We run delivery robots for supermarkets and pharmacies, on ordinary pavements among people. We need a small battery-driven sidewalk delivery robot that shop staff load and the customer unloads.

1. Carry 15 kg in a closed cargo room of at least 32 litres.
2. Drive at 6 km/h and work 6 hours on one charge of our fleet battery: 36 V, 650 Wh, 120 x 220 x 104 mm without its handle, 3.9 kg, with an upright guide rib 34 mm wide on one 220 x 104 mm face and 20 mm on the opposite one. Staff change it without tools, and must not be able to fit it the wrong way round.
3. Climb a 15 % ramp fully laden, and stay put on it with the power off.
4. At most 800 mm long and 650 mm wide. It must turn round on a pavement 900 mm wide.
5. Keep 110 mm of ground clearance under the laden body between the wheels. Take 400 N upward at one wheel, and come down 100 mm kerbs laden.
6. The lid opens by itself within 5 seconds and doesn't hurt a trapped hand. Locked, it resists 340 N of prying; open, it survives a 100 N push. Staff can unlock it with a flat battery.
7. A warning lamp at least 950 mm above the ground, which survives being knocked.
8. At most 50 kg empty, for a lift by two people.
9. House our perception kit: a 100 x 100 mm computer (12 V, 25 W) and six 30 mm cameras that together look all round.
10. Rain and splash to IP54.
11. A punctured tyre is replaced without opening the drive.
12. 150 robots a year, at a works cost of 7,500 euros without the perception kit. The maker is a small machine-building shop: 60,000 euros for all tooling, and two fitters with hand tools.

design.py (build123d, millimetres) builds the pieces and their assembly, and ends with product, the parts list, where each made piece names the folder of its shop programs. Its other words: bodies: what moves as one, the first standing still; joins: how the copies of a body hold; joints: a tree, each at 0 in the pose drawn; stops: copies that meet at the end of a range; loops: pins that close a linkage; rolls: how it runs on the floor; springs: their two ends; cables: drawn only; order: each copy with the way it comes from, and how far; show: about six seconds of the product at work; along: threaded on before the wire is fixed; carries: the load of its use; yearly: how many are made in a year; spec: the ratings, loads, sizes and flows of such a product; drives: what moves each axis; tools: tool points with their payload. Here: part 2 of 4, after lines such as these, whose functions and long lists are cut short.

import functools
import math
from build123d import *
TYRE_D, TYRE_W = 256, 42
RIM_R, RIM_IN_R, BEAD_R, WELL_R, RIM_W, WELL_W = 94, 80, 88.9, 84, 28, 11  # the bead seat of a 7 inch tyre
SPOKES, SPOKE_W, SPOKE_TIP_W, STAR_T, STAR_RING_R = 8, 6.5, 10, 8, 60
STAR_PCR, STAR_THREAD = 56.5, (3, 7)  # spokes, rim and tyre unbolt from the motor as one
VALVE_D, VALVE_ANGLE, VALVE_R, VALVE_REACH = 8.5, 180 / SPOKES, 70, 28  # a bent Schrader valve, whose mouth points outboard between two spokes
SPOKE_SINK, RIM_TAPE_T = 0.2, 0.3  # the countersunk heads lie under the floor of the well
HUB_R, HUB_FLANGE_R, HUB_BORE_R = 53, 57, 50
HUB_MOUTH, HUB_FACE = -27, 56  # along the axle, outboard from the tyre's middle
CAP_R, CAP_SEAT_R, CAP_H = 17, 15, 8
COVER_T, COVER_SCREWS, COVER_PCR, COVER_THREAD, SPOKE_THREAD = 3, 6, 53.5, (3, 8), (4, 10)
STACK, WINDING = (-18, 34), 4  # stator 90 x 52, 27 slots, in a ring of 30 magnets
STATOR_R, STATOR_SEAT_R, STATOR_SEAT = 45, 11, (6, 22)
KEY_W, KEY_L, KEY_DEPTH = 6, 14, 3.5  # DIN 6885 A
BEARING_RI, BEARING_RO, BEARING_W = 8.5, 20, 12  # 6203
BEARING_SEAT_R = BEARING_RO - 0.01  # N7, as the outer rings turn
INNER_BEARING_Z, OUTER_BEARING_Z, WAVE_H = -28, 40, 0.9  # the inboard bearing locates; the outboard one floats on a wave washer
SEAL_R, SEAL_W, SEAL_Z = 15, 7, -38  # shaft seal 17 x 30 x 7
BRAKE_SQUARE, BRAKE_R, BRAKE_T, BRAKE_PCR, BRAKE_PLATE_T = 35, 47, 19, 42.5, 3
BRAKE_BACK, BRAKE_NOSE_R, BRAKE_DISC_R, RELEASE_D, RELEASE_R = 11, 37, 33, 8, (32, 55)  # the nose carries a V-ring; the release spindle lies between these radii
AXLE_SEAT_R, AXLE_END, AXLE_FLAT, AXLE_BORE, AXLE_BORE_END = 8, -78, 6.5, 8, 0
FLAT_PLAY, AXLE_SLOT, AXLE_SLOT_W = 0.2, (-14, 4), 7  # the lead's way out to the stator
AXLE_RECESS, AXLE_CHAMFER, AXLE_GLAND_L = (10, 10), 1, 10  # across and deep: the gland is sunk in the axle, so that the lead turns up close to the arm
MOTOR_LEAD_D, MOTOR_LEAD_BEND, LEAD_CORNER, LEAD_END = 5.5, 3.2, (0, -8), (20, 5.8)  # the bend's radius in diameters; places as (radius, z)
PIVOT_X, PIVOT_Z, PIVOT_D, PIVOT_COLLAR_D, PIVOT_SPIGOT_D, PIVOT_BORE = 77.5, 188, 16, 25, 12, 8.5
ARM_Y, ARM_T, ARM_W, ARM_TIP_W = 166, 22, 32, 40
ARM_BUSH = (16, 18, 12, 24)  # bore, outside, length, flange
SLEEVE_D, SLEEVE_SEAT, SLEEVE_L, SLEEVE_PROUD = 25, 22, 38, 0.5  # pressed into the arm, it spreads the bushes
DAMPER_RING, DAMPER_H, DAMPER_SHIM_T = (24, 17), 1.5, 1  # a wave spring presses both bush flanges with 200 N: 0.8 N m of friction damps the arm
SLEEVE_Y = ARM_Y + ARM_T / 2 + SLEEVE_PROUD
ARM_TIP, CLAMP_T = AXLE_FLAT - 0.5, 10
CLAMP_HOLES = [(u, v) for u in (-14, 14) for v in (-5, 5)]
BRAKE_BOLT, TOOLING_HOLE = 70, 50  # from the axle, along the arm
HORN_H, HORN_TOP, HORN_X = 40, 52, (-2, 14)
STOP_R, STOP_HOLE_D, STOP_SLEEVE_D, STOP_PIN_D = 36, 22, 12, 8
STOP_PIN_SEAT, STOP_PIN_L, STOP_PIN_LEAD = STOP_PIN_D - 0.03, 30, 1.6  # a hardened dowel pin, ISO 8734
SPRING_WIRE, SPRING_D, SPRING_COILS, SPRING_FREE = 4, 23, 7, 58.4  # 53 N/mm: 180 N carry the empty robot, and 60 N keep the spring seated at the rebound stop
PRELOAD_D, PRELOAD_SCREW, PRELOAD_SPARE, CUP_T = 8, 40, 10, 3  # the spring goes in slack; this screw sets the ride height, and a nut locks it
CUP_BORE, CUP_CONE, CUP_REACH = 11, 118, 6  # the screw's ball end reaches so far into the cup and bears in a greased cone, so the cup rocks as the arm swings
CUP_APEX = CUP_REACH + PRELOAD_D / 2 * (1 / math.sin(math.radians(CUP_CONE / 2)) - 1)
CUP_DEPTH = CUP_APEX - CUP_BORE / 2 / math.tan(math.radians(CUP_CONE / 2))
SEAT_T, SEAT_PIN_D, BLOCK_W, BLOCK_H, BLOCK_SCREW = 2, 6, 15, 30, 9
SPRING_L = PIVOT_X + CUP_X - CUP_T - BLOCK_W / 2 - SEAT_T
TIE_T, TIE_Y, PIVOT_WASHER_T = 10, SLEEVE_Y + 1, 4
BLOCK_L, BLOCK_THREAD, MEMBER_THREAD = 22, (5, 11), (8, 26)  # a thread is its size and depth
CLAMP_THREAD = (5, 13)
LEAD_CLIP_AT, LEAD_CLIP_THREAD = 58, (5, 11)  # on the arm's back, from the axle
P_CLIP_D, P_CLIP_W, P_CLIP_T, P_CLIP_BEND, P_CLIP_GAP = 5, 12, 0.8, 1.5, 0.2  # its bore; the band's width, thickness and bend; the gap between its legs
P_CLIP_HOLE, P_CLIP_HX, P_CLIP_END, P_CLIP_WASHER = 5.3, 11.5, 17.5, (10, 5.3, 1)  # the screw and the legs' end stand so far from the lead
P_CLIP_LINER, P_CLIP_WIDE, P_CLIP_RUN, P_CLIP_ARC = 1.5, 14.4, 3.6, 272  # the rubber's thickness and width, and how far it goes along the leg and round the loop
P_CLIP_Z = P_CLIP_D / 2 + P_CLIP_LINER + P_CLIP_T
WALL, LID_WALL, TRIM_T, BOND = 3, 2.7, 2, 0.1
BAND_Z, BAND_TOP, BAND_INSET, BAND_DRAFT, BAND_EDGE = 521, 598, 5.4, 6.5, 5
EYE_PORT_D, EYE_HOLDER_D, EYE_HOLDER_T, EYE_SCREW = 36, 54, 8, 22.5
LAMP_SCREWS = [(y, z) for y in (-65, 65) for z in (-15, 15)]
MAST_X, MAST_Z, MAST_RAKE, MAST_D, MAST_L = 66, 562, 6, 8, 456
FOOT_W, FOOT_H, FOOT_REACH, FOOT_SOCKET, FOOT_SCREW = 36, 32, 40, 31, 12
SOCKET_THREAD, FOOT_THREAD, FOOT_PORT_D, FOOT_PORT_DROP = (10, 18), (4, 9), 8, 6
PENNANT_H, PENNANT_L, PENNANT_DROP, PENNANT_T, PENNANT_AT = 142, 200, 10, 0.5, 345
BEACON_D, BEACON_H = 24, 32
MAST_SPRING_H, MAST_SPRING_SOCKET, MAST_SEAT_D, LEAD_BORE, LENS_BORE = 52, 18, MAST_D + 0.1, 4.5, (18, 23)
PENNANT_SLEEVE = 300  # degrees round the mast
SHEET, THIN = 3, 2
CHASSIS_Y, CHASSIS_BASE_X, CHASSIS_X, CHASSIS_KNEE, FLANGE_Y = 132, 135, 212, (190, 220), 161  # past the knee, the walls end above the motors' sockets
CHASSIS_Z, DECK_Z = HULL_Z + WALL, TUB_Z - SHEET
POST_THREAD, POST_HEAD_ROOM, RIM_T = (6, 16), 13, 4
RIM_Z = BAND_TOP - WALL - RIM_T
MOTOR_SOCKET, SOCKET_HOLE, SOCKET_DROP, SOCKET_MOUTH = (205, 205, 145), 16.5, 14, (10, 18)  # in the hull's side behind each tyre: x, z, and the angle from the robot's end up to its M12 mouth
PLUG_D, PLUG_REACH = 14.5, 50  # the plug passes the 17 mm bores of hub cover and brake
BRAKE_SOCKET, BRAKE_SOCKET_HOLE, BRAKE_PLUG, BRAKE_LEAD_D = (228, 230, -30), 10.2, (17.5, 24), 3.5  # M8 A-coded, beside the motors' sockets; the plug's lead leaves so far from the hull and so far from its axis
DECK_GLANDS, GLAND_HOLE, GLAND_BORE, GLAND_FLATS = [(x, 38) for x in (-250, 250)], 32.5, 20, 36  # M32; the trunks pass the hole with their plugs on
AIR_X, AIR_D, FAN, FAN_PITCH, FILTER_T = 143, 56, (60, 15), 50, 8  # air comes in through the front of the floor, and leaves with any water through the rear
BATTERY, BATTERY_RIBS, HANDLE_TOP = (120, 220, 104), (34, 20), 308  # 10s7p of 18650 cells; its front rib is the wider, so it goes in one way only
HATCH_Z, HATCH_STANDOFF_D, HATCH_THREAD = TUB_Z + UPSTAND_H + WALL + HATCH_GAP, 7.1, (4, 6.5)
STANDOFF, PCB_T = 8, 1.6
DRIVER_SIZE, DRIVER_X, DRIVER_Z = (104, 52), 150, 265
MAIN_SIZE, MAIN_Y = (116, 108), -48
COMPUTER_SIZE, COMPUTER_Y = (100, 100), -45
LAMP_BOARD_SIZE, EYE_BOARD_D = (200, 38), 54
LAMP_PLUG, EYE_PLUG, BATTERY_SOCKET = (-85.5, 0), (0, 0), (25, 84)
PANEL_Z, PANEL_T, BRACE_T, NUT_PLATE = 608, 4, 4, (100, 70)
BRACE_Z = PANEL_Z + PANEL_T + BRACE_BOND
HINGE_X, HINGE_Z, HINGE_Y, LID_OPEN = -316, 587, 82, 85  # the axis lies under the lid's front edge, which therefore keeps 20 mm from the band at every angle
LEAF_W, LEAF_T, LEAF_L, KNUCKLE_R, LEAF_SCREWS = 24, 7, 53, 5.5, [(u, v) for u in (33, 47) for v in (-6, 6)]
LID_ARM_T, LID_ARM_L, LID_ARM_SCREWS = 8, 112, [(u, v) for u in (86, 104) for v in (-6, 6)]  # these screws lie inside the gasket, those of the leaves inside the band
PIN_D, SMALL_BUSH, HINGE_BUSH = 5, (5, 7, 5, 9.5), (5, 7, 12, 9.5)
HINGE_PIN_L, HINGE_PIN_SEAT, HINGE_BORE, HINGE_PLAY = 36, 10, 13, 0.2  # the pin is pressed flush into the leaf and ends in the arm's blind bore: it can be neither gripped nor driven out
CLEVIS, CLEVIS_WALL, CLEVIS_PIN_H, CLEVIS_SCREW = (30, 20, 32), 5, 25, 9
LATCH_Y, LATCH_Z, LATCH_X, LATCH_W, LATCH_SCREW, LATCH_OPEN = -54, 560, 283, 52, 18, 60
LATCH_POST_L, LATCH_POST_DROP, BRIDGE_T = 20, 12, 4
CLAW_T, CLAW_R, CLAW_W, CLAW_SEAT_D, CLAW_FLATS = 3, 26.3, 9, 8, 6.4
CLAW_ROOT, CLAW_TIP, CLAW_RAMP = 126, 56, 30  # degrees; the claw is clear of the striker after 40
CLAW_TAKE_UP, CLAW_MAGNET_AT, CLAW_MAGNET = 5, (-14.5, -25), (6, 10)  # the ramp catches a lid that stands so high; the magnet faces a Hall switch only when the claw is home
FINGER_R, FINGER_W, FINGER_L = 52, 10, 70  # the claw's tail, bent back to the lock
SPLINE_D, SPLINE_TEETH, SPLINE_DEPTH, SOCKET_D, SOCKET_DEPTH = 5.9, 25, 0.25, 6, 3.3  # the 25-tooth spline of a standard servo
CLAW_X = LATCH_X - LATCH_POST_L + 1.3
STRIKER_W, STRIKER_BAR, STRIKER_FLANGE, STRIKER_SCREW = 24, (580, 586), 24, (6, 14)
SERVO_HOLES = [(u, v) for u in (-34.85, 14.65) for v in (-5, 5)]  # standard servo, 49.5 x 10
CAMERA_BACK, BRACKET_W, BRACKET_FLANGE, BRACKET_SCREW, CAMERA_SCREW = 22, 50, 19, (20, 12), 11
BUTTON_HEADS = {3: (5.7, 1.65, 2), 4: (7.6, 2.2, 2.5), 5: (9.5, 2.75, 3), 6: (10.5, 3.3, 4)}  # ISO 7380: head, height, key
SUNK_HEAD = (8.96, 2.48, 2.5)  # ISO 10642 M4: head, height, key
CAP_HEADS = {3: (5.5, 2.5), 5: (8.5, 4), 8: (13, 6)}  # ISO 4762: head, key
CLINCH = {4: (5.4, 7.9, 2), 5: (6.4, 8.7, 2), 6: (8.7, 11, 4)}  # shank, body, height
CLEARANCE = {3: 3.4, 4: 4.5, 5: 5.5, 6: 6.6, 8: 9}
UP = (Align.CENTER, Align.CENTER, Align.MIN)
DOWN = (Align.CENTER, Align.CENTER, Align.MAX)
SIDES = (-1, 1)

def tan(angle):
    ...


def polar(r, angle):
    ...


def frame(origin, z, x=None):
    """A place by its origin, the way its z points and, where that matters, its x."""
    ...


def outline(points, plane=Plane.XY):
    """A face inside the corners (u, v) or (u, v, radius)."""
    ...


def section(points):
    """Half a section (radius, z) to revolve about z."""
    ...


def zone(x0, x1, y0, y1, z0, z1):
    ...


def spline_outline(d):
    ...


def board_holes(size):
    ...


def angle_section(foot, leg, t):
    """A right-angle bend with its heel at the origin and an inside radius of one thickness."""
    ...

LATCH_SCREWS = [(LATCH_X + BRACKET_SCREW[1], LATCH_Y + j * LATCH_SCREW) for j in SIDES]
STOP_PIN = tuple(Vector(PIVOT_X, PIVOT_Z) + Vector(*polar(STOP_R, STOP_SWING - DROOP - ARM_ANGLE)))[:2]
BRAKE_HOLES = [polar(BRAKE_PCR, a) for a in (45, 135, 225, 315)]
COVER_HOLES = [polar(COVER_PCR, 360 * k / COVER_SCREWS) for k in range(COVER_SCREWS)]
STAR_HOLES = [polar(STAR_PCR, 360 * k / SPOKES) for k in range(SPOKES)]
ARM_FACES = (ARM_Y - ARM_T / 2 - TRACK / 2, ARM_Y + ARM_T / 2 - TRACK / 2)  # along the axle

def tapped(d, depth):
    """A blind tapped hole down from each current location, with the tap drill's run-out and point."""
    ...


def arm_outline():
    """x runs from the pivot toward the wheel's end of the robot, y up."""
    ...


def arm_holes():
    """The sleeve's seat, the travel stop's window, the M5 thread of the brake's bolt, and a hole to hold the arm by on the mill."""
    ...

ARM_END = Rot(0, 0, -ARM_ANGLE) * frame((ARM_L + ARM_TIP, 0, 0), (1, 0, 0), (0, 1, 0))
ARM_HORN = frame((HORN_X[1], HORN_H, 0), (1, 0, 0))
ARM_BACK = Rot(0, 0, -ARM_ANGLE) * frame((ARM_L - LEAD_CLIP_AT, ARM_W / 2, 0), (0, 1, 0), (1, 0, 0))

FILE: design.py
def make_arm():
    with BuildPart() as arm:
        extrude(arm_outline(), amount=ARM_T / 2, both=True)
        for place, d in arm_holes():
            with Locations(place):
                Cylinder(d / 2, ARM_T, mode=Mode.SUBTRACT)
        chamfer(arm.edges().filter_by(GeomType.CIRCLE).filter_by(lambda e: math.hypot(e.arc_center.X, e.arc_center.Y) < 1 and e.radius < SLEEVE_SEAT / 2 + 1), 0.4)
        with Locations(*[ARM_END * Pos(u, v) for u, v in CLAMP_HOLES]):
            tapped(*CLAMP_THREAD)
        with Locations(ARM_BACK):
            tapped(*LEAD_CLIP_THREAD)
        with Locations(ARM_HORN):
            Cylinder(PRELOAD_D / 2, HORN_X[1] - HORN_X[0], align=DOWN, mode=Mode.SUBTRACT)  # tapped M8
    return arm.part


def make_axle_clamp():
    with BuildPart() as clamp:
        with BuildSketch():
            Rectangle(ARM_TIP_W, ARM_T)
            with Locations(*CLAMP_HOLES):
                Circle(CLEARANCE[5] / 2, mode=Mode.SUBTRACT)
        extrude(amount=CLAMP_T)
    return clamp.part


def sleeve_outside():
    """From the end in the hull to the end at the tie plate, which is z = 0."""
    r, seat, shoulder = SLEEVE_D / 2, SLEEVE_SEAT / 2 + 0.025, -ARM_T - SLEEVE_PROUD
    return [(r - 0.5, -SLEEVE_L), (r, 1 - SLEEVE_L), (r, shoulder), (seat, shoulder), (seat, -0.8), (seat - 0.3, 0)]


def sleeve_inside():
    r = ARM_BUSH[1] / 2
    return [(r + 0.4, -SLEEVE_L), (r, 0.4 - SLEEVE_L), (r, -0.4), (r + 0.4, 0)]


def make_pivot_sleeve():
    with BuildPart() as sleeve:
        revolve(section(sleeve_outside() + sleeve_inside()[::-1]), Axis.Z)
    return sleeve.part


def pivot_pin_profile():
    """From the spigot in the chassis wall, whose outside is z = 0, to the spigot that is pressed into the tie plate."""
    s, c, r, tight = PIVOT_SPIGOT_D / 2, PIVOT_COLLAR_D / 2, PIVOT_D / 2 - 0.02, PIVOT_SPIGOT_D / 2 + 0.02
    collar, shoulder = SLEEVE_Y - SLEEVE_L - 1 - DAMPER_SHIM_T - DAMPER_H - CHASSIS_Y, TIE_Y - CHASSIS_Y
    end = shoulder + TIE_T - 0.5
    return [(s - 0.5, -2.5), (s, -2), (s, 0), (c - 0.4, 0), (c, 0.4), (c, collar - 0.4), (c - 0.4, collar), (r, collar), (r, shoulder - 0.6), (r - 0.3, shoulder), (tight, shoulder), (tight, end - 0.8), (tight - 0.4, end)]


def make_pivot_pin():  # from bar that is sold quenched and tempered, 1.4021 QT800
    return make_turned(pivot_pin_profile(), PIVOT_BORE)


def make_tie_plate():
    """Ties the outer ends of two pivot pins and carries the spring block and the travel stops; y is the height over the pivots."""
    x, y = STOP_PIN[0], STOP_PIN[1] - PIVOT_Z
    half = [(PIVOT_X - 4, -12, 20), (x + 4, y - 16, 10), (x + 15, y + 5, 10), (PIVOT_X + 6, 13, 16), (16, 13, 12), (11, HORN_H + 17, 6)]
    with BuildPart() as plate:
        extrude(outline(half + [(-u, *rest) for u, *rest in half[::-1]]), amount=TIE_T)
        for i in SIDES:
            for place, d in (((i * PIVOT_X, 0), PIVOT_SPIGOT_D), ((i * x, y), STOP_PIN_SEAT), ((0, HORN_H + i * BLOCK_SCREW), CLEARANCE[5])):
                with Locations(place):
                    Cylinder(d / 2, TIE_T, align=UP, mode=Mode.SUBTRACT)
    return plate.part


def make_stop_pin():
    r = STOP_PIN_D / 2
    return make_turned([(r - 0.4, 0), (r, 0.4), (r, STOP_PIN_L - STOP_PIN_LEAD), (r - STOP_PIN_LEAD * tan(15), STOP_PIN_L)])


def make_spring_block():
    with BuildPart() as block:
        Box(BLOCK_W, BLOCK_H, BLOCK_L, align=DOWN)
        with Locations(*[(0, j * BLOCK_SCREW) for j in SIDES]):
            tapped(*BLOCK_THREAD)
        with Locations((0, 0, ARM_Y - TIE_Y)):
            Cylinder(SEAT_PIN_D / 2, BLOCK_W, rotation=(0, 90, 0), mode=Mode.SUBTRACT)
    return block.part


def spring_guide(z):
    """The flange's face at z, and the spigot that stands in the spring."""
    s = SPRING_D / 2 - SPRING_WIRE - 0.3
    return [(SPRING_D / 2, z), (s, z), (s, z + 3), (s - 1, z + 5)]


def spring_seat_profile():
    p = SEAT_PIN_D / 2 + 0.025
    return [(p - 0.5, -6), (p, -5.5), (p, 0), (SPRING_D / 2, 0), *spring_guide(SEAT_T)]


def spring_cup_profile():
    return [(SPRING_D / 2 - 0.4, 0), (SPRING_D / 2, 0.4), *spring_guide(CUP_T)]


def solid_of(profile):
    return section([(0, profile[0][1]), *profile, (0, profile[-1][1])])


def make_spring_seat():
    with BuildPart() as seat:
        revolve(solid_of(spring_seat_profile()), Axis.Z)
    return seat.part


def make_spring_cup():
    with BuildPart() as cup:
        revolve(solid_of(spring_cup_profile()), Axis.Z)
        revolve(section([(0, 0), (CUP_BORE / 2, 0), (CUP_BORE / 2, CUP_DEPTH), (0, CUP_APEX)]), Axis.Z, mode=Mode.SUBTRACT)  # the drill's point seats the ball end of the preload screw
    return cup.part


def make_tube(outside, bore, length):
    with BuildPart() as tube:
        Cylinder(outside / 2, length, align=UP)
        Cylinder(bore / 2, length, align=UP, mode=Mode.SUBTRACT)
    return tube.part


def make_spring():
    return make_tube(SPRING_D, SPRING_D - 2 * SPRING_WIRE, SPRING_L)


# ---------------------------------------------------------------- Motor wheel: z runs outboard from the tyre's middle
def axle_profile():
    seat, bearing, floating, stator = AXLE_SEAT_R - 0.01, BEARING_RI + 0.003, BEARING_RI - 0.007, STATOR_SEAT_R + 0.012  # the bearings sit on k5 and g6
    step, shoulder, end = ARM_FACES[1] + 2, INNER_BEARING_Z + BEARING_W, OUTER_BEARING_Z + BEARING_W
    return [(seat - 0.6, AXLE_END), (seat, AXLE_END + 0.6), (seat, step), (bearing, step + 1.5), (bearing, shoulder), (11.5, shoulder), (12, shoulder + 0.5), (12, STATOR_SEAT[0]),
            (stator, STATOR_SEAT[0]), (stator, STATOR_SEAT[1]), (10.8, STATOR_SEAT[1] + 1.5), (10.8, OUTER_BEARING_Z - WAVE_H), (floating, OUTER_BEARING_Z - WAVE_H), (floating, end - 0.6), (floating - 0.6, end)]


def key_outline():
    with BuildSketch(Plane.YZ.offset(STATOR_SEAT_R - KEY_DEPTH)) as key:
        with Locations((0, sum(STATOR_SEAT) / 2)):
            SlotOverall(KEY_L, KEY_W, rotation=90)
    return key.sketch


AXLE_MOUTH = frame((0, 0, AXLE_END), (0, 0, -1))


def make_axle():
    with BuildPart() as axle:
        revolve(solid_of(axle_profile()), Axis.Z)
        r = AXLE_BORE / 2
        revolve(section([(0, AXLE_END), (r, AXLE_END), (r, AXLE_BORE_END), (0, AXLE_BORE_END + 0.6 * r)]), Axis.Z, mode=Mode.SUBTRACT)
        with Locations(AXLE_MOUTH):
            wide, deep = AXLE_RECESS[0] / 2, AXLE_RECESS[1]  # the drill's point leads the gland into the bore, and stops its flange
            add(Solid.revolve(section([(0, 0), (wide + AXLE_CHAMFER, 0), (wide, -AXLE_CHAMFER), (wide, -deep), (0, -deep - 0.6 * wide)]), 360, Axis.Z), mode=Mode.SUBTRACT)
        add(zone(AXLE_FLAT, 20, -20, 20, ARM_FACES[0] - FLAT_PLAY, ARM_FACES[1] + FLAT_PLAY), mode=Mode.SUBTRACT)  # the clamp plate lies in this flat
        with BuildSketch(Plane.YZ):
            with Locations((0, sum(AXLE_SLOT) / 2)):
                SlotOverall(AXLE_SLOT[1] - AXLE_SLOT[0], AXLE_SLOT_W, rotation=90)
        extrude(amount=20, mode=Mode.SUBTRACT)
        extrude(key_outline(), amount=KEY_W, mode=Mode.SUBTRACT)
    return axle.part


def hub_outside():
    return [(HUB_FLANGE_R - 0.5, HUB_MOUTH), (HUB_FLANGE_R, HUB_MOUTH + 0.5), (HUB_FLANGE_R, -17), (STAR_RING_R, -14), (STAR_RING_R, -STAR_T / 2), (HUB_R - 0.04, -STAR_T / 2), (HUB_R - 0.04, STAR_T / 2 + 1),
            (HUB_R - 0.3, STAR_T / 2 + 3), (HUB_R - 0.3, OUTER_BEARING_Z - 1, 14), (27, HUB_FACE, 10), (CAP_R + 3, HUB_FACE)]


def hub_inside():
    seat = OUTER_BEARING_Z + BEARING_W
    return [(HUB_BORE_R + 0.5, HUB_MOUTH), (HUB_BORE_R, HUB_MOUTH + 0.5), (HUB_BORE_R, STACK[1]), (STATOR_R + 2, STACK[1]), (STATOR_R - 3, OUTER_BEARING_Z), (BEARING_RO + 0.5, OUTER_BEARING_Z), (BEARING_SEAT_R, OUTER_BEARING_Z + 0.5),
            (BEARING_SEAT_R, seat), (CAP_SEAT_R, seat), (CAP_SEAT_R, HUB_FACE)]


def make_hub_shell():
    with BuildPart() as shell:
        revolve(section(hub_outside()[:-1] + hub_inside()[::-1]), Axis.Z)
        with Locations(*[frame((x, y, HUB_MOUTH), (0, 0, -1)) for x, y in COVER_HOLES]):
            tapped(*COVER_THREAD)
        with Locations(*[(x, y, -STAR_T / 2) for x, y in STAR_HOLES]):
            tapped(*STAR_THREAD)
    return shell.part


def cover_outside():
    boss, spigot, top = BRAKE_SQUARE / 2 + 4, HUB_BORE_R - 0.045, INNER_BEARING_Z + BEARING_W
    return [(boss - 0.5, SEAL_Z), (boss, SEAL_Z + 0.5), (boss, HUB_MOUTH - COVER_T), (HUB_FLANGE_R - 0.5, HUB_MOUTH - COVER_T), (HUB_FLANGE_R, HUB_MOUTH - COVER_T + 0.5), (HUB_FLANGE_R, HUB_MOUTH),
            (spigot, HUB_MOUTH), (spigot, HUB_MOUTH + 2.5), (spigot - 0.5, HUB_MOUTH + 3), (BEARING_RO + 4, HUB_MOUTH + 3), (BEARING_RO + 4, top - 0.5), (BEARING_RO + 3.5, top)]


def cover_inside():
    top = INNER_BEARING_Z + BEARING_W
    return [(SEAL_R + 0.4, SEAL_Z), (SEAL_R, SEAL_Z + 0.8), (SEAL_R, SEAL_Z + SEAL_W), (13, SEAL_Z + SEAL_W), (13, INNER_BEARING_Z), (BEARING_SEAT_R, INNER_BEARING_Z), (BEARING_SEAT_R, top - 0.5), (BEARING_RO + 0.5, top)]


def make_hub_cover():
    with BuildPart() as cover:
        revolve(section(cover_outside() + cover_inside()[::-1]), Axis.Z)
        with BuildSketch(Plane.XY.offset(SEAL_Z)):  # the square that drives the brake's disc
            Circle(HUB_R)
            Rectangle(BRAKE_SQUARE, BRAKE_SQUARE, mode=Mode.SUBTRACT)
        extrude(amount=HUB_MOUTH - COVER_T - SEAL_Z, mode=Mode.SUBTRACT)
        with Locations(*[(x, y, HUB_MOUTH) for x, y in COVER_HOLES]):
            Cylinder(CLEARANCE[3] / 2, COVER_T, align=DOWN, mode=Mode.SUBTRACT)
    return cover.part


def hub_cap_profile():
    r = CAP_SEAT_R + 0.03
    return [(r - 0.4, -3.5), (r, -2.7), (r, 0), (CAP_R, 0), (CAP_R, CAP_H - 2, 3), (7, CAP_H, 12), (3, CAP_H)]


def make_hub_cap():
    with BuildPart() as cap:
        revolve(solid_of(hub_cap_profile()), Axis.Z)
    return cap.part


SPOKE_R = RIM_IN_R - 0.04  # the tips centre the rim, and are milled together with the hub's seat
SPOKE_TIPS = [frame((*polar(SPOKE_R, 360 * k / SPOKES), 0), (*polar(1, 360 * k / SPOKES), 0)) for k in range(SPOKES)]


def spoke_star_outline(stock=0):
    w, tip = SPOKE_W / 2, SPOKE_TIP_W / 2
    half = [(HUB_R, tip), (STAR_RING_R + 3, w), (RIM_IN_R - 14, w), (RIM_IN_R - 11, tip), (RIM_IN_R + 1, tip)]
    with BuildSketch() as star:
        Circle(STAR_RING_R)
        with PolarLocations(0, SPOKES):
            add(outline(half + [(x, -y) for x, y in half[::-1]]))
        Circle(SPOKE_R + stock, mode=Mode.INTERSECT)
        Circle(HUB_R - stock, mode=Mode.SUBTRACT)
    return star.sketch


def make_spoke_star():
    with BuildPart() as star:
        extrude(spoke_star_outline(), amount=STAR_T / 2, both=True)
        with Locations(*SPOKE_TIPS):
            tapped(*SPOKE_THREAD)
        with Locations(*STAR_HOLES):
            Cylinder(CLEARANCE[3] / 2, STAR_T, mode=Mode.SUBTRACT)
    return star.part


def mirrored(half):
    return half + [(r, -z) for r, z in half[::-1]]


def rim_inside():
    return mirrored([(BEAD_R - 1, RIM_W / 2), (WELL_R + 1, RIM_W / 2 - 2), (RIM_IN_R, 5)])


def rim_bed():
    """Between the flanges: the two bead seats, and the well that the beads drop into while the tyre is fitted."""
    return mirrored([(RIM_R, RIM_W / 2 - 2), (BEAD_R, RIM_W / 2 - 2), (BEAD_R, WELL_W / 2 + 2), (WELL_R, WELL_W / 2)])


SPOKE_HEADS = [tip * Pos(0, 0, WELL_R - SPOKE_SINK - SPOKE_R) for tip in SPOKE_TIPS]
VALVE_HOLE = Rot(0, 0, VALVE_ANGLE) * frame((WELL_R, 0, 0), (1, 0, 0))


def make_rim():
    with BuildPart() as rim:
        revolve(section([(RIM_R, RIM_W / 2), *rim_bed(), (RIM_R, -RIM_W / 2), *rim_inside()[::-1]]), Axis.Z)
        with Locations(*[head * Pos(0, 0, SPOKE_SINK) for head in SPOKE_HEADS]):
            CounterSinkHole(CLEARANCE[4] / 2, SUNK_HEAD[0] / 2 + SPOKE_SINK, 6, 90)
        with Locations(VALVE_HOLE):
            Cylinder(VALVE_D / 2, 12, mode=Mode.SUBTRACT)
    return rim.part


def make_brake_plate():
    """Only a torque arm: the brake is centred by its own bore on the axle"""
    tail = BRAKE_BOLT + 8
    with BuildPart() as plate:
        with BuildSketch():
            Circle(BRAKE_R)
            add(outline([(0, -20), (0, 20), (-tail, 10, 6), (-tail, -10, 6)]))
            Circle(10, mode=Mode.SUBTRACT)
            with Locations(*BRAKE_HOLES):
                Circle(CLEARANCE[4] / 2, mode=Mode.SUBTRACT)
            with Locations((-BRAKE_BOLT, 0)):
                Circle(CLEARANCE[5] / 2, mode=Mode.SUBTRACT)
        extrude(amount=BRAKE_PLATE_T)
    return plate.part


# ---------------------------------------------------------------- Hinges, lid drive and lock
def off_knuckle(slope, side, y, radius):
    """A flank that leaves the knuckle ahead of (1) or behind (-1) its axis and rises at a slope to a rounded corner at the height y."""
    start = polar(KNUCKLE_R, slope + 90 * side)
    return [start, (start[0] + (y - start[1]) / tan(slope), y, radius)]


def leaf_outline():
    """The knuckle's axis is z; the leaf rises from it to lie on the band's top."""
    y = BAND_TOP - HINGE_Z
    with BuildSketch() as side:
        Circle(KNUCKLE_R)
        add(outline([*off_knuckle(50, -1, y, 6.5), (LEAF_L, y), (LEAF_L, y + LEAF_T, 1), *off_knuckle(36, 1, y + LEAF_T, 8)[::-1]]))
    return side.sketch

def make_hinge_leaf():
    with BuildPart() as leaf:
        extrude(leaf_outline(), amount=LEAF_W / 2, both=True)
        Cylinder(PIN_D / 2, LEAF_W, mode=Mode.SUBTRACT)
        with Locations(*[(u, 0, v) for u, v in LEAF_SCREWS]):
            Cylinder(2, 6 * LEAF_T, rotation=(90, 0, 0), mode=Mode.SUBTRACT)  # tapped M4
    return leaf.part


LID_ARM_SOLE = BRACE_Z + BRACE_T - HINGE_Z


def lid_arm_outline():
    """A gooseneck that rises from the knuckle inside the lid's skin, and passes over the gasket to lie on the brace."""
    y, top = LID_ARM_SOLE, LID_ARM_SOLE + LID_ARM_T
    with BuildSketch() as side:
        Circle(KNUCKLE_R)
        add(outline([*off_knuckle(82, -1, y, 13), (LID_ARM_L, y), (LID_ARM_L, top, 1), (3.5, top, 20), (1.5, 0)]))
        fillet(side.vertices().sort_by_distance((0, KNUCKLE_R))[0], 6.5)
    return side.sketch


def lid_arm_mouth(j):
    """On the inboard face of the left (-1) or right (1) arm."""
    return frame((0, 0, j * LEAF_W / 2), (0, 0, j))


def make_lid_arm(j):
    r = HINGE_BUSH[1] / 2
    with BuildPart() as arm:
        extrude(lid_arm_outline(), amount=LEAF_W / 2, both=True)
        with Locations(lid_arm_mouth(j)):
            add(Solid.revolve(section([(0, 0), (r, 0), (r, -HINGE_BORE), (0, -HINGE_BORE - 0.6 * r)]), 360, Axis.Z), mode=Mode.SUBTRACT)
        with Locations(*[(u, LID_ARM_SOLE, v) for u, v in LID_ARM_SCREWS]):
            Cylinder(2, 2 * LID_ARM_T, rotation=(90, 0, 0), mode=Mode.SUBTRACT)  # tapped M4
    return arm.part


def hinge_pin_profile():
    """From the end that lies flush in the leaf."""
    r, tight = PIN_D / 2 - 0.02, PIN_D / 2 + 0.015
    return [(tight, 0), (tight, HINGE_PIN_SEAT), (r, HINGE_PIN_SEAT + 1), (r, HINGE_PIN_L - 0.5), (r - 0.5, HINGE_PIN_L)]


def make_hinge_pin():
    with BuildPart() as pin:
        revolve(solid_of(hinge_pin_profile()), Axis.Z)
    return pin.part


def pin_profile(grip):
    """A 5 mm pin with a head under z = 0 and a groove for a DIN 6799 clip of size 4."""
    r = PIN_D / 2 - 0.02
    return [(3.7, -1.5), (4, -1.2), (4, 0), (r, 0), (r, grip), (2, grip), (2, grip + 0.8), (r, grip + 0.8), (r, grip + 2), (r - 0.5, grip + 2.5)]


def make_pin(grip):
    with BuildPart() as pin:
        revolve(solid_of(pin_profile(grip)), Axis.Z)
    return pin.part


def make_clevis():
    length, width, height = CLEVIS
    with BuildPart() as clevis:
        Box(length, width, height, align=UP)
        with Locations((0, 0, CLEVIS_WALL)):
            Box(length, width - 2 * CLEVIS_WALL, height, align=UP, mode=Mode.SUBTRACT)
        with Locations((0, 0, CLEVIS_PIN_H)):
            Cylinder(PIN_D / 2, width, rotation=(90, 0, 0), mode=Mode.SUBTRACT)
        with Locations(*[(i * CLEVIS_SCREW, 0) for i in SIDES]):
            Cylinder(CLEARANCE[4] / 2, CLEVIS_WALL, align=UP, mode=Mode.SUBTRACT)
    return clevis.part


def make_latch_bracket():
    """Hangs from the rim frame: z points down, x to the rear."""
    drop = RIM_Z - LATCH_Z
    with BuildPart() as bracket:
        extrude(outline(angle_section(BRACKET_FLANGE, drop + 41, SHEET), Plane.XZ), amount=LATCH_W / 2, both=True)
        with Locations(*[(x - LATCH_X, y - LATCH_Y) for x, y in LATCH_SCREWS]):
            Cylinder(CLEARANCE[3] / 2, SHEET, align=UP, mode=Mode.SUBTRACT)
        with BuildSketch(Plane.YZ):
            with Locations((0, drop + 10.1)):
                RectangleRounded(20.5, 40.9, 0.5)  # the servo's case
            with Locations(*[(v, drop - u) for u, v in SERVO_HOLES]):
                Circle(1.5)  # tapped M3
            with Locations(*[(j * LATCH_SCREW, drop + LATCH_POST_DROP) for j in SIDES]):
                Circle(CLEARANCE[3] / 2)
        extrude(amount=SHEET, mode=Mode.SUBTRACT)
    return bracket.part


def make_latch_bridge():
    w, low = LATCH_W / 2, -LATCH_POST_DROP - 6
    with BuildPart() as bridge:
        extrude(outline([(-w, low, 3), (w, low, 3), (w, low + 11, 3), (0, 11, 10), (-w, low + 11, 3)]), amount=BRIDGE_T)
        Cylinder(SMALL_BUSH[1] / 2, BRIDGE_T, align=UP, mode=Mode.SUBTRACT)
        with Locations(*[(j * LATCH_SCREW, -LATCH_POST_DROP) for j in SIDES]):
            Cylinder(CLEARANCE[3] / 2, BRIDGE_T, align=UP, mode=Mode.SUBTRACT)
    return bridge.part


def claw_seat(play=0):
    """The round with two flats that carries the servo's torque."""
    with BuildSketch() as seat:
        Circle((CLAW_SEAT_D + play) / 2)
        Rectangle(2 * CLAW_SEAT_D, CLAW_FLATS + play, mode=Mode.INTERSECT)
    return seat.sketch


def make_claw():
    outer, root, tip, ramp, w = CLAW_R + CLAW_W, CLAW_ROOT, CLAW_TIP, CLAW_RAMP, FINGER_W / 2
    heel = FINGER_R + CLAW_T / 2
    knee = 2 * CLAW_T - heel
    with BuildPart() as claw:
        with BuildSketch():
            with BuildLine():
                RadiusArc(polar(outer, root), polar(outer, tip + 4), outer)
                Polyline(polar(outer, tip + 4), polar(outer - 1.5, tip), polar(CLAW_R + CLAW_TAKE_UP, tip), polar(CLAW_R, tip + ramp))  # the ramp draws the lid down on its gasket
                RadiusArc(polar(CLAW_R, tip + ramp), polar(CLAW_R, root - 18), -CLAW_R)
                Polyline(polar(CLAW_R, root - 18), polar(8, root - 60), polar(8, root + 70), polar(outer, root))
            make_face()
            Circle(8)
            add(outline([(-5, 3), (-21, -25, 8), (-w, -41, 2), (-w, knee), (w, knee), (w, -38, 5), (-9.5, -24, 3), (5, -3)]))  # the tail keeps clear of the bridge's posts
            add(claw_seat(0.2), mode=Mode.SUBTRACT)
        extrude(amount=CLAW_T)
        extrude(outline([(u - heel, *rest) for u, *rest in angle_section(2 * CLAW_T, FINGER_L, CLAW_T)], Plane.YZ), amount=w, both=True)
    return claw.part


SPLINE_TOP = LATCH_X + SHEET + 2.5 - 15.4 - CLAW_X  # from the claw's front face to the end of the servo's spline


def claw_shaft_profile():
    r = CLAW_SEAT_D / 2
    return [(2, -6), (2.48, -5.5), (2.48, 0), (r - 0.3, 0), (r, 0.5), (r, CLAW_T), (5.5, CLAW_T), (5.5, SPLINE_TOP + SOCKET_DEPTH - 0.3), (5.2, SPLINE_TOP + SOCKET_DEPTH)]


def make_claw_shaft():
    with BuildPart() as shaft:
        revolve(solid_of(claw_shaft_profile()), Axis.Z)
        with Locations(*[(i * (CLAW_FLATS + CLAW_SEAT_D) / 2, 0) for i in SIDES]):
            Box(CLAW_SEAT_D, CLAW_SEAT_D, CLAW_T, align=UP, mode=Mode.SUBTRACT)
        extrude(outline(spline_outline(SOCKET_D), Plane.XY.offset(SPLINE_TOP)), amount=SOCKET_DEPTH, mode=Mode.SUBTRACT)
        Cylinder(3.2 / 2, 4 * SPLINE_TOP, mode=Mode.SUBTRACT)  # for the servo's centre screw
    return shaft.part


def make_striker():
    """Hangs from the lid panel: z points down, x along the flange."""
    bottom, top = (PANEL_Z - z for z in STRIKER_BAR)
    with BuildPart() as striker:
        extrude(outline(angle_section(STRIKER_FLANGE, bottom, SHEET), Plane.XZ), amount=STRIKER_W / 2, both=True)
        with Locations(*[(STRIKER_SCREW[1], j * STRIKER_SCREW[0]) for j in SIDES]):
            Cylinder(CLEARANCE[4] / 2, SHEET, align=UP, mode=Mode.SUBTRACT)
        with BuildSketch(Plane.YZ):
            with Locations((0, top - 5.5)):
                RectangleRounded(10, 11, 1.5)
        extrude(amount=SHEET, mode=Mode.SUBTRACT)
    return striker.part


# ---------------------------------------------------------------- Mast
def foot_outline():
    """Seen along the wall, which leans through the origin: x points out of it, y up the mast."""
    h = FOOT_H / 2
    return outline([(h * tan(BAND_DRAFT), -h), (FOOT_REACH, -h, 12), (FOOT_REACH, h, 1), (-h * tan(BAND_DRAFT), h)])


FOOT_OWN = frame((0, 0, 0), (-1, 0, 0), (0, -1, 0))  # the foot's own axes on the mast's
FOOT_BACK = FOOT_OWN.inverse() * Rot(90 - BAND_DRAFT, 0, 0)  # the wall as the foot sees it


def make_mast_foot():
    with BuildPart() as foot:
        extrude(foot_outline(), amount=FOOT_W / 2, both=True)
        with Locations(frame((FOOT_SOCKET, FOOT_H / 2, 0), (0, 1, 0))):
            tapped(*SOCKET_THREAD)
        with Locations(*[FOOT_BACK * frame((i * FOOT_SCREW, 0, 0), (0, 0, -1)) for i in SIDES]):
            tapped(*FOOT_THREAD)
        with Locations(FOOT_BACK * Pos(0, -FOOT_PORT_DROP)):
            Cylinder(FOOT_PORT_D / 2, FOOT_SOCKET, align=UP, mode=Mode.SUBTRACT)  # the lamp's lead
    return foot.part


def beacon_base_profile():
    r = BEACON_D / 2
    return [(5.5, -14), (5.5, -7), (r, -2), (r, 2), (r - 3.05, 2), (r - 3.05, 6.5), (r - 3.5, 7)]


def make_beacon_base():
    with BuildPart() as base:
        revolve(solid_of(beacon_base_profile()), Axis.Z)
        Cylinder(MAST_SEAT_D / 2, 14, align=DOWN, mode=Mode.SUBTRACT)
        Cylinder(LEAD_BORE / 2, 7, align=UP, mode=Mode.SUBTRACT)
    return base.part


def beacon_lens_profile():
    r = BEACON_D / 2
    return [(r, 0), (r, BEACON_H, r - 2), (1.5, BEACON_H)]


def make_beacon_lens():
    with BuildPart() as lens:
        revolve(solid_of(beacon_lens_profile()), Axis.Z)
        Cylinder(LENS_BORE[0] / 2, LENS_BORE[1], align=UP, mode=Mode.SUBTRACT)
    return lens.part


def pennant_outline():
    fall = PENNANT_L * tan(MAST_RAKE) - PENNANT_DROP
    return [(0, 0), (4, 0), (PENNANT_L, fall - 1), (PENNANT_L, fall + 1), (4, PENNANT_H), (0, PENNANT_H)]


def make_pennant():
    """The sleeve is bonded round the mast, along z; the cloth flies toward +x."""
    r = MAST_SEAT_D / 2
    with BuildPart() as pennant:
        extrude(outline(pennant_outline(), Plane.XZ.offset(r)), amount=PENNANT_T)
        revolve(outline([(-r, 0), (-r - PENNANT_T, 0), (-r - PENNANT_T, PENNANT_H), (-r, PENNANT_H)], Plane.YZ), Axis((0, 0, 0), (0, 0, -1)), PENNANT_SLEEVE)
    return pennant.part


# ---------------------------------------------------------------- Circuit boards, bare
def make_board(size, holes, d=3.2):
    with BuildPart() as board:
        with BuildSketch():
            RectangleRounded(*size, 2)
            with Locations(*holes):
                Circle(d / 2, mode=Mode.SUBTRACT)
        extrude(amount=PCB_T)
    return board.part


def make_motor_driver():
    return make_board(DRIVER_SIZE, board_holes(DRIVER_SIZE))


def make_main_board():
    return make_board(MAIN_SIZE, board_holes(MAIN_SIZE))


def make_lamp_board():
    return make_board(LAMP_BOARD_SIZE, LAMP_SCREWS, 2.4)


def make_eye_board():
    with BuildPart() as board:
        with BuildSketch():
            Circle(EYE_BOARD_D / 2)
            with Locations(*[(i * EYE_SCREW, 0) for i in SIDES]):
                Circle(1.2, mode=Mode.SUBTRACT)
        extrude(amount=PCB_T)
    return board.part


# ---------------------------------------------------------------- Bought parts
def make_button_screw(d, length):
    head, k, key = BUTTON_HEADS[d]
    with BuildPart() as screw:
        revolve(solid_of([(0.39 * d, -length), (d / 2, 0.12 * d - length), (d / 2, 0), (head / 2, 0), (head / 2, 0.15 * k), (0.45 * head, 0.4 * k), (0.39 * d, k)]), Axis.Z)
        with BuildSketch(Plane.XY.offset(k)):
            RegularPolygon(key / 2, 6, major_radius=False)
        extrude(amount=-0.6 * k, mode=Mode.SUBTRACT)
    return screw.part


def make_sunk_screw(length):
    head, k, key = SUNK_HEAD
    with BuildPart() as screw:
        revolve(solid_of([(1.6, -length), (2, 0.4 - length), (2, -k), (head / 2, 0)]), Axis.Z)
        with BuildSketch():
            RegularPolygon(key / 2, 6, major_radius=False)
        extrude(amount=-0.7 * k, mode=Mode.SUBTRACT)
    return screw.part


def make_cap_screw(d, length):
    head, key = CAP_HEADS[d]
    with BuildPart() as screw:
        revolve(solid_of([(0.38 * d, -length), (d / 2, 0.12 * d - length), (d / 2, 0), (head / 2, 0), (head / 2, 0.9 * d), (0.45 * head, d)]), Axis.Z)
        with BuildSketch(Plane.XY.offset(d)):
            RegularPolygon(key / 2, 6, major_radius=False)
        extrude(amount=-0.55 * d, mode=Mode.SUBTRACT)
    return screw.part


def make_turned(profile, bore=0):
    """A round bought part from its outside, (radius, z) upward."""
    with BuildPart() as part:
        revolve(section([(bore / 2, profile[0][1]), *profile, (bore / 2, profile[-1][1])]), Axis.Z)
    return part.part


def make_tapping_screw():
    with BuildPart() as screw:
        revolve(solid_of([(0.2, -6.5), (1.1, -4.74), (1.1, 0), (2.1, 0), (2.1, 1.06), (1.4, 1.8)]), Axis.Z)
        with Locations((0, 0, 1.8)), PolarLocations(0, 2, angular_range=180):
            Box(2, 0.5, 1, align=DOWN, mode=Mode.SUBTRACT)
    return screw.part


def make_hexagon(flats, bore, height):
    with BuildPart() as nut:
        with BuildSketch():
            RegularPolygon(flats / 2, 6, major_radius=False)
            Circle(bore / 2, mode=Mode.SUBTRACT)
        extrude(amount=height)
    return nut.part


def make_thrust_screw(d, length, flats, height):
    with BuildPart() as screw:
        revolve(section([(0, -length), (d / 2, -length, d / 2), (d / 2, 0), (0, 0)]), Axis.Z)
        with BuildSketch():
            RegularPolygon(flats / 2, 6, major_radius=False)
        extrude(amount=height)
    return screw.part


def make_clinch_nut(d):
    shank, body, height = CLINCH[d]
    return make_turned([(shank / 2, -0.9), (shank / 2, 0), (body / 2, 0), (body / 2, height)], d)


def make_clip():
    with BuildPart() as clip:
        add(make_tube(9, 4, 0.7))
        extrude(outline([(0, -1.67), (2, -1.67), (5, -2.8), (5, 2.8), (2, 1.67), (0, 1.67)]), amount=0.7, mode=Mode.SUBTRACT)
    return clip.part


def make_thumb_screw():
    with BuildPart() as screw:
        revolve(solid_of([(1.6, -8), (2, -7.6), (2, 0), (7.6, 0), (8, 0.4), (8, 3.1), (7.6, 3.5)]), Axis.Z)
        with PolarLocations(8, 24):
            Box(0.6, 0.6, 8, rotation=(0, 0, 45), mode=Mode.SUBTRACT)
    return screw.part


def make_blind_standoff():
    length, (d, depth) = HATCH_Z - DECK_Z, HATCH_THREAD
    with BuildPart() as standoff:
        Cylinder(HATCH_STANDOFF_D / 2, length, align=UP)
        with Locations((0, 0, length)):
            Hole(d / 2, depth)
    return standoff.part


def make_bush(bore, outside, length, flange):
    return make_turned([(outside / 2 - 0.3, 1 - length), (outside / 2, 1.5 - length), (outside / 2, 0), (flange / 2, 0), (flange / 2, 1)], bore)


def make_grommet(hole, bore, flange, panel):
    r, c, f = hole / 2, bore / 2, flange / 2
    with BuildPart() as grommet:
        revolve(section([(c, -panel - 2, 0.4), (f, -panel - 2, 0.8), (f, -panel, 0.8), (r, -panel), (r, 0), (f, 0, 0.8), (f, 2, 0.8), (c, 2, 0.4)]), Axis.Z)
    return grommet.part


SOCKET_AXIS = frame((0, 0, -SOCKET_DROP), (1, 0, 0))  # on the motor's socket: z runs out of its mouth


def make_motor_socket():
    """Fitted from outside with its lead on; the M16 thread passes the hull along z."""
    with BuildPart() as socket:
        add(make_turned([(4, -SOCKET_DROP - 7.5), (7.5, -SOCKET_DROP - 7.5, 2), (7.5, -3), (8, -3), (8, 8.3), (7.3, 9)]))
        with Locations((0, 0, -3)):
            add(make_hexagon(20, 9, 3))
        with Locations(SOCKET_AXIS):
            add(make_turned([(6, 0), (6, SOCKET_MOUTH[1] - 0.5), (5.5, SOCKET_MOUTH[1])]))
    return socket.part


def make_motor_plug():
    """Lies along z, from its coupling nut to its lead."""
    r, (start, end) = PLUG_D / 2, SOCKET_MOUTH
    with BuildPart() as plug:
        add(make_turned([(r - 0.4, start), (r, start + 0.4), (r, 24), (6.5, 24), (6.5, 40), (4, PLUG_REACH)]))
        Cylinder(6, end, align=UP, mode=Mode.SUBTRACT)  # the coupling nut's thread
    return plug.part


def make_brake_socket():
    """Fitted from inside with its lead on; the M10 thread points to -z."""
    with BuildPart() as socket:
        add(make_turned([(4.6, -8), (5, -7.6), (5, 0), (6.5, 0), (6.5, 2), (5, 2), (5, 7)]))
        with Locations((0, 0, -8)):
            Cylinder(4, 7, align=UP, mode=Mode.SUBTRACT)  # the plug's M8 thread
    return socket.part


def make_brake_plug():
    """Sits in its socket on the hull, whose outside is z = 0; the lead leaves along x."""
    (drop, reach), mouth = BRAKE_PLUG, WALL - 8
    with BuildPart() as plug:
        add(make_turned([(3, -drop - 6.25), (6.25, -drop - 6.25, 3), (6.25, mouth - 4.5), (5, mouth - 4.5), (5, mouth), (4, mouth), (4, mouth + 6.5)]))
        with Locations(frame((0, 0, -drop), (1, 0, 0))):
            add(make_turned([(5.5, 0), (5.5, reach - 1), (4.5, reach)]))
    return plug.part


def make_fan():
    size, depth = FAN
    with BuildPart() as fan:
        add(make_block(size, size, depth, 4))
        Cylinder(size / 2 - 1.5, depth, align=UP, mode=Mode.SUBTRACT)
        Cylinder(14.5, depth - 0.5, align=UP)
        with Locations((0, 0, depth / 2)), PolarLocations(21.5, 7):
            Box(16, 14, 1.2, rotation=(40, 0, 0))
        with GridLocations(FAN_PITCH, FAN_PITCH, 2, 2):
            Cylinder(2.15, depth, align=UP, mode=Mode.SUBTRACT)
    return fan.part


def make_air_filter():
    """A slatted guard over a filter mat; it lies on z = 0."""
    with BuildPart() as guard:
        add(make_block(FAN[0] + 4, FAN[0] + 4, FILTER_T, 5))
        with BuildSketch(Plane.XY.offset(FILTER_T)):
            with GridLocations(0, 6, 1, 9):
                Rectangle(AIR_D, 4)
            Circle(AIR_D / 2, mode=Mode.INTERSECT)
        extrude(amount=-3, mode=Mode.SUBTRACT)
        with GridLocations(FAN_PITCH, FAN_PITCH, 2, 2):
            Cylinder(CLEARANCE[4] / 2, FILTER_T, align=UP, mode=Mode.SUBTRACT)
    return guard.part


def make_gland():
    """An M32 x 1.5 split cable gland, drawn tight; its thread points to -z."""
    with BuildPart() as gland:
        add(make_turned([(15.3, -8.5), (16, -7.8), (16, 0), (17, 0), (17, 22, 4), (12, 22)], GLAND_BORE))
        with Locations((0, 0, 0), (0, 0, 9)):
            add(make_hexagon(GLAND_FLATS, GLAND_BORE, 6))
    return gland.part


def make_axle_gland():
    """A rubber plug on the motor's lead, at its free size: the axle's bore squeezes its wall by a quarter. Its flange lies under z = 0."""
    r, flange = AXLE_BORE / 2, AXLE_RECESS[0] / 2
    return make_turned([(flange, -2), (flange, 0), (r + 0.4, 0), (r + 0.4, AXLE_GLAND_L - 1), (r - 0.4, AXLE_GLAND_L)], MOTOR_LEAD_D)


def make_p_clip_band():
    """Its lower leg lies on z = 0, and the lead runs along y."""
    t, upper = P_CLIP_T, 1.5 * P_CLIP_T + P_CLIP_GAP
    r, bend = P_CLIP_Z - t / 2, P_CLIP_BEND + t / 2
    fall = math.degrees(math.asin((P_CLIP_Z - upper - bend) / (r + bend)))
    x = polar(r + bend, fall)[0]
    with BuildPart() as band:
        with BuildLine(Plane.XZ) as path:
            Line((P_CLIP_END, t / 2), (0, t / 2))
            CenterArc((0, P_CLIP_Z), r, -90, -270 - fall)
            CenterArc((x, upper + bend), bend, 180 - fall, 90 + fall)
            Line((x, upper), (P_CLIP_END, upper))
        with BuildSketch(Plane((P_CLIP_END, 0, t / 2), (0, 1, 0), (-1, 0, 0))):
            Rectangle(P_CLIP_W, t)
        sweep(path=path.line)
        with Locations((P_CLIP_HX, 0)):
            Cylinder(P_CLIP_HOLE / 2, 10, mode=Mode.SUBTRACT)
        fillet(band.edges().filter_by(Axis.Z).group_by(Axis.X)[-1], 0.4 * P_CLIP_W)
    return band.part


def make_p_clip_liner():
    t = P_CLIP_T
    with BuildPart() as liner:
        with BuildSketch(Plane.YZ) as channel:  # it grips the band's edges
            with Locations((0, P_CLIP_LINER / 2)):
                Rectangle(P_CLIP_WIDE, P_CLIP_LINER + 2 * t)
            with Locations((0, t / 2)):
                Rectangle(P_CLIP_W + 0.1, t + 0.1, mode=Mode.SUBTRACT)
            with Locations((0, -0.5)):
                Rectangle(P_CLIP_W - 4, 1.2, mode=Mode.SUBTRACT)
        extrude(amount=P_CLIP_RUN)
        revolve(channel.sketch, Axis((0, 0, P_CLIP_Z), (0, 1, 0)), P_CLIP_ARC)
        split(bisect_by=Plane.XY)  # the screw presses its lips flat on the arm
    return liner.part


def make_wave_washer():
    return make_tube(24, 17.2, WAVE_H)


def make_rim_tape():
    with BuildPart() as tape:
        with Locations((0, 0, 0.5 - WELL_W / 2)):
            add(make_tube(2 * (WELL_R + RIM_TAPE_T), 2 * WELL_R, WELL_W - 1))
        with Locations(VALVE_HOLE):
            Cylinder(VALVE_D / 2 + 0.1, 4, mode=Mode.SUBTRACT)
    return tape.part


def make_shaft_seal():
    with BuildPart() as seal:
        revolve(section([(14.5, 0), (SEAL_R, 0.7), (SEAL_R, 6.3), (14.5, SEAL_W), (13.2, SEAL_W), (13.2, 2), (10.6, 2), (10.6, 6.6), (10.1, 6.6), (BEARING_RI, 5), (9.9, 2), (10, 0)]), Axis.Z)
    return seal.part


def make_tyre():
    r, bead = TYRE_W / 2, RIM_W / 2 - 2
    middle = TYRE_D / 2 - r
    with BuildPart() as tyre:
        with BuildSketch(Plane.XZ):
            with Locations((middle, 0)):
                Circle(r)
            with Locations((RIM_R, 0)):
                Rectangle(20, TYRE_W, align=(Align.MAX, Align.CENTER), mode=Mode.SUBTRACT)
                Rectangle(RIM_R - BEAD_R, 2 * bead, align=(Align.MAX, Align.CENTER))
            with Locations((middle, 0)):
                Circle(r - 5, mode=Mode.SUBTRACT)
                with Locations(*[polar(r, a) for a in (-42, -16, 16, 42)]):
                    Circle(1, mode=Mode.SUBTRACT)  # tread grooves
        revolve(axis=Axis.Z)
    return tyre.part


def make_valve():
    bend = 8
    with BuildPart() as valve:
        with BuildLine(Plane.XZ):
            FilletPolyline((BEAD_R, 0), (VALVE_R, 0), (VALVE_R, VALVE_REACH), radius=bend)
        with BuildSketch(Plane.YZ.offset(BEAD_R)):
            Circle(3.2)
        sweep()
        with Locations(frame((BEAD_R, 0, 0), (-1, 0, 0))):
            Cylinder(VALVE_D / 2 + 0.04, BEAD_R - VALVE_R - bend, align=UP)  # the tube's rubber foot
        with Locations((VALVE_R, 0, VALVE_REACH)):
            Cylinder(4.5, 11, align=DOWN)  # dust cap on the 8V1 thread
    return valve.part


def make_stator():
    low, high = STACK
    with BuildPart() as stator:
        with BuildSketch(Plane.XY.offset(low)):  # laminated core
            Circle(STATOR_R)
            with PolarLocations(STATOR_R - 1, 27):
                Rectangle(4, 2, mode=Mode.SUBTRACT)
        extrude(amount=high - low)
        revolve(section([(31, low - WINDING, 2), (STATOR_R - 4, low - WINDING, 3), (STATOR_R - 4, high + WINDING, 3), (31, high + WINDING, 2)]), Axis.Z)  # end windings
        revolve(section([(0, low), (28.5, low), (28.5, STATOR_SEAT[0]), (STATOR_SEAT_R, STATOR_SEAT[0]), (STATOR_SEAT_R, STATOR_SEAT[1]), (16, STATOR_SEAT[1]), (16, STATOR_SEAT[0] + 6),
                         (28.5, STATOR_SEAT[0] + 6), (28.5, high), (0, high)]), Axis.Z, mode=Mode.SUBTRACT)  # leaves the carrier's web and hub
        add(zone(0, STATOR_SEAT_R + 2.8, -KEY_W / 2 - 0.02, KEY_W / 2 + 0.02, *STATOR_SEAT), mode=Mode.SUBTRACT)  # keyway
    return stator.part


def make_key():
    with BuildPart() as key:
        extrude(key_outline(), amount=KEY_W)
    return key.part


def make_lead_seal(lead, length=10):
    r = FOOT_PORT_D / 2
    return make_turned([(r + 1.5, -2), (r + 1.5, 0), (r + 0.4, 0), (r + 0.4, length - 1), (r - 0.4, length)], lead)


def make_lead_sleeve():
    """Keeps the motor's lead off the edges where it bends out of the axle."""
    radius, angle = MOTOR_LEAD_BEND * MOTOR_LEAD_D, math.degrees(math.atan2(LEAD_END[0], LEAD_END[1] - LEAD_CORNER[1]))
    gland, start = AXLE_END + AXLE_RECESS[1] + AXLE_GLAND_L, LEAD_CORNER[1] - radius * tan(angle / 2)
    with BuildPart() as sleeve:
        with BuildLine(Plane.XZ):
            Line((0, gland), (0, start))
            JernArc((0, start), (0, 1), radius, -angle)
        with BuildSketch(Plane.XY.offset(gland)):
            Circle(MOTOR_LEAD_D / 2 + 0.65)
            Circle(MOTOR_LEAD_D / 2 + 0.05, mode=Mode.SUBTRACT)
        sweep()
    return sleeve.part


def make_magnet_ring():
    with BuildPart() as ring:
        with BuildSketch(Plane.XY.offset(STACK[0])):
            Circle(HUB_BORE_R - 0.03)
            Circle(STATOR_R + 0.5, mode=Mode.SUBTRACT)
            with PolarLocations(STATOR_R + 1.5, 30):
                Rectangle(3, 0.8, mode=Mode.SUBTRACT)  # between the magnets
        extrude(amount=STACK[1] - STACK[0])
    return ring.part


RELEASE = frame((RELEASE_R[0], 0, BRAKE_BACK / 2), (1, 0, 0), (0, 1, 0))  # on the brake: z runs out along the release spindle


def make_brake_body():
    bore, room = BEARING_RI + 0.03, BRAKE_DISC_R + 0.5
    with BuildPart() as body:
        revolve(section([(bore, 0.5), (bore + 0.5, 0), (BRAKE_R, 0), (BRAKE_R, BRAKE_BACK), (BRAKE_NOSE_R, BRAKE_BACK), (BRAKE_NOSE_R, BRAKE_T - 0.5), (BRAKE_NOSE_R - 0.5, BRAKE_T), (25, BRAKE_T), (25, 16.8),
                         (room, 16.8), (room, 13.2), (25, 13.2), (25, BRAKE_BACK), (bore + 0.8, BRAKE_BACK), (bore, BRAKE_BACK - 0.8)]), Axis.Z)
        with Locations(*BRAKE_HOLES):
            Cylinder(2, 8, align=UP, mode=Mode.SUBTRACT)
        with Locations(RELEASE):
            Cylinder(RELEASE_D / 2 + 0.03, BRAKE_R, align=UP, mode=Mode.SUBTRACT)
    return body.part


def make_brake_release():
    """An eccentric that only the service key turns: half a turn, from detent to detent, lifts the brake off and opens the switch in its coil's circuit."""
    flush = BRAKE_R - RELEASE_R[0]
    with BuildPart() as spindle:
        Cylinder(RELEASE_D / 2, flush, align=UP)
        with BuildSketch(Plane.XY.offset(flush)):
            Circle(RELEASE_D / 2)
            RegularPolygon(RELEASE_D / 2 - 1.5, 3, major_radius=False, mode=Mode.INTERSECT)
        extrude(amount=RELEASE_R[1] - BRAKE_R)
    return spindle.part


def make_v_ring():
    """Stretched onto the brake's nose; its lip runs on the hub cover."""
    r, bore, z, face = BRAKE_NOSE_R, BRAKE_NOSE_R - 1, BRAKE_BACK, HUB_MOUTH - COVER_T - ARM_FACES[1] - BRAKE_PLATE_T + 0.2
    with BuildPart() as ring:
        revolve(section([(bore, z), (r + 4.9, z), (r + 4.9, z + 4.5), (r + 1.7, z + 5), (r + 5.3, face - 0.8), (r + 4.9, face), (bore, z + 6.2)]), Axis.Z)
    return ring.part


def make_brake_disc():
    with BuildPart() as disc:
        with BuildSketch(Plane.XY.offset(13.5)):
            Circle(BRAKE_DISC_R)
            Rectangle(BRAKE_SQUARE + 0.15, BRAKE_SQUARE + 0.15, mode=Mode.SUBTRACT)
        extrude(amount=3)
        chamfer(disc.edges().group_by(Axis.Z)[-1].filter_by(GeomType.LINE), 1)  # leads the hub's square in
    return disc.part


def make_battery():
    length, width, height = BATTERY
    with BuildPart() as battery:
        Box(length, width, height, align=UP)
        fillet(battery.edges(), 5)
        for i, rib in zip(SIDES, BATTERY_RIBS):
            with Locations((i * length / 2, 0, 16)):
                Box(6, rib, 50, align=UP)  # guide ribs
        top = HANDLE_TOP - CHASSIS_Z - SHEET
        extrude(outline([(-62, height), (-55, top, 10), (55, top, 10), (62, height), (50, height), (46, top - 10, 6), (-46, top - 10, 6), (-50, height)], Plane.YZ), amount=11, both=True)
        with Locations((*BATTERY_SOCKET, height + 7)):
            Box(22, 24, 14, align=(Align.MAX, Align.CENTER, Align.CENTER))  # XT90 socket
            Box(9, 21, 10, align=(Align.MAX, Align.CENTER, Align.CENTER), mode=Mode.SUBTRACT)
    return battery.part


def make_battery_plug():
    with BuildPart() as plug:
        Box(9, 21.04, 10.04, align=(Align.MAX, Align.CENTER, Align.CENTER))
        Box(14, 23, 12, align=(Align.MIN, Align.CENTER, Align.CENTER))
    return plug.part


def make_computer():
    with BuildPart() as computer:
        add(make_board(COMPUTER_SIZE, board_holes(COMPUTER_SIZE)))
        with Locations((0, -4, PCB_T)):
            Box(80, 66, 30, align=UP)  # module under its heat sink
        with Locations((0, -4, PCB_T + 12)), GridLocations(6, 0, 13, 1):
            Box(3.5, 66, 20, align=UP, mode=Mode.SUBTRACT)
        with Locations((0, -4, PCB_T + 30)):
            Box(50, 50, 10, align=UP)  # fan
            Cylinder(23, 10, align=UP, mode=Mode.SUBTRACT)
            Cylinder(10, 9, align=UP)
        with Locations((0, 41, PCB_T)), GridLocations(19, 0, 4, 1):
            Box(16, 18, 15, align=UP)  # power, network and USB sockets
    return computer.part


def make_flanged_case(size, pitch, studs=()):
    """A unit with a mounting lug at each end along x, and terminals on its top."""
    with BuildPart() as case:
        Box(*size, align=UP)
        fillet(case.edges().filter_by(Axis.Z), 3)
        with BuildSketch():
            SlotCenterToCenter(pitch, 12)
            with Locations(*[(i * pitch / 2, 0) for i in SIDES]):
                Circle(CLEARANCE[4] / 2, mode=Mode.SUBTRACT)
        extrude(amount=3)
        if studs:
            with Locations(*[(x, 0, size[2]) for x in studs]):
                Cylinder(4.5, 6, align=UP)
    return case.part


def make_block(length, width, height, radius=2):
    with BuildPart() as block:
        with BuildSketch():
            RectangleRounded(length, width, radius)
        extrude(amount=height)
    return block.part


def make_patch_antenna():
    with BuildPart() as antenna:
        add(make_block(28, 28, 8, 4))
        Cylinder(3.2, WALL + RIM_T + 3, align=DOWN)  # the stud that carries its lead through the panel
    return antenna.part


def make_camera():
    """Looks along z; its face is z = 0."""
    with BuildPart() as camera:
        Box(30, 30, 18, align=DOWN)
        fillet(camera.edges().filter_by(Axis.Z), 3)
        revolve(solid_of([(7, 0), (7, 12), (5, 12), (3, 13)]), Axis.Z)  # M12 wide-angle lens
        with Locations(*[(i * CAMERA_SCREW, -5) for i in SIDES]):
            Cylinder(1.5, 6, align=DOWN, mode=Mode.SUBTRACT)
    return camera.part


def make_servo_case():
    with BuildPart() as case:
        with Locations((-10.1, 0, -26.7)):
            Box(40.4, 20, 36.7, align=UP)
        fillet(case.edges().filter_by(Axis.Z), 1)
        with BuildSketch():
            with Locations((-10.1, 0)):
                RectangleRounded(54.5, 20, 1.6)
            with Locations(*SERVO_HOLES):
                Circle(2.2, mode=Mode.SUBTRACT)
        extrude(amount=2.5)
        with Locations((0, 0, 10)):
            Cylinder(6.5, 1.6, align=UP)
        with Locations((0, 0, 11.6)):
            Hole(3.15, 2)
    return case.part

def make_servo_output():
    with BuildPart() as output:
        with Locations((0, 0, 9.6)):
            Cylinder(SPLINE_D / 2, 2.4, align=UP)
        extrude(outline(spline_outline(SPLINE_D), Plane.XY.offset(12)), amount=3.4)
        with Locations((0, 0, 15.4)):
            Cylinder(1.5, 5, align=DOWN, mode=Mode.SUBTRACT)
    return output.part


def ram_eye(z, length):
    with BuildPart() as eye:
        with BuildSketch(Plane.XZ):
            with Locations((0, z + length / 2)):
                SlotCenterToCenter(abs(length), 11.5, rotation=90)
            with Locations((0, z)):
                Circle(2.52, mode=Mode.SUBTRACT)
        extrude(amount=4.8, both=True)
    return eye.part
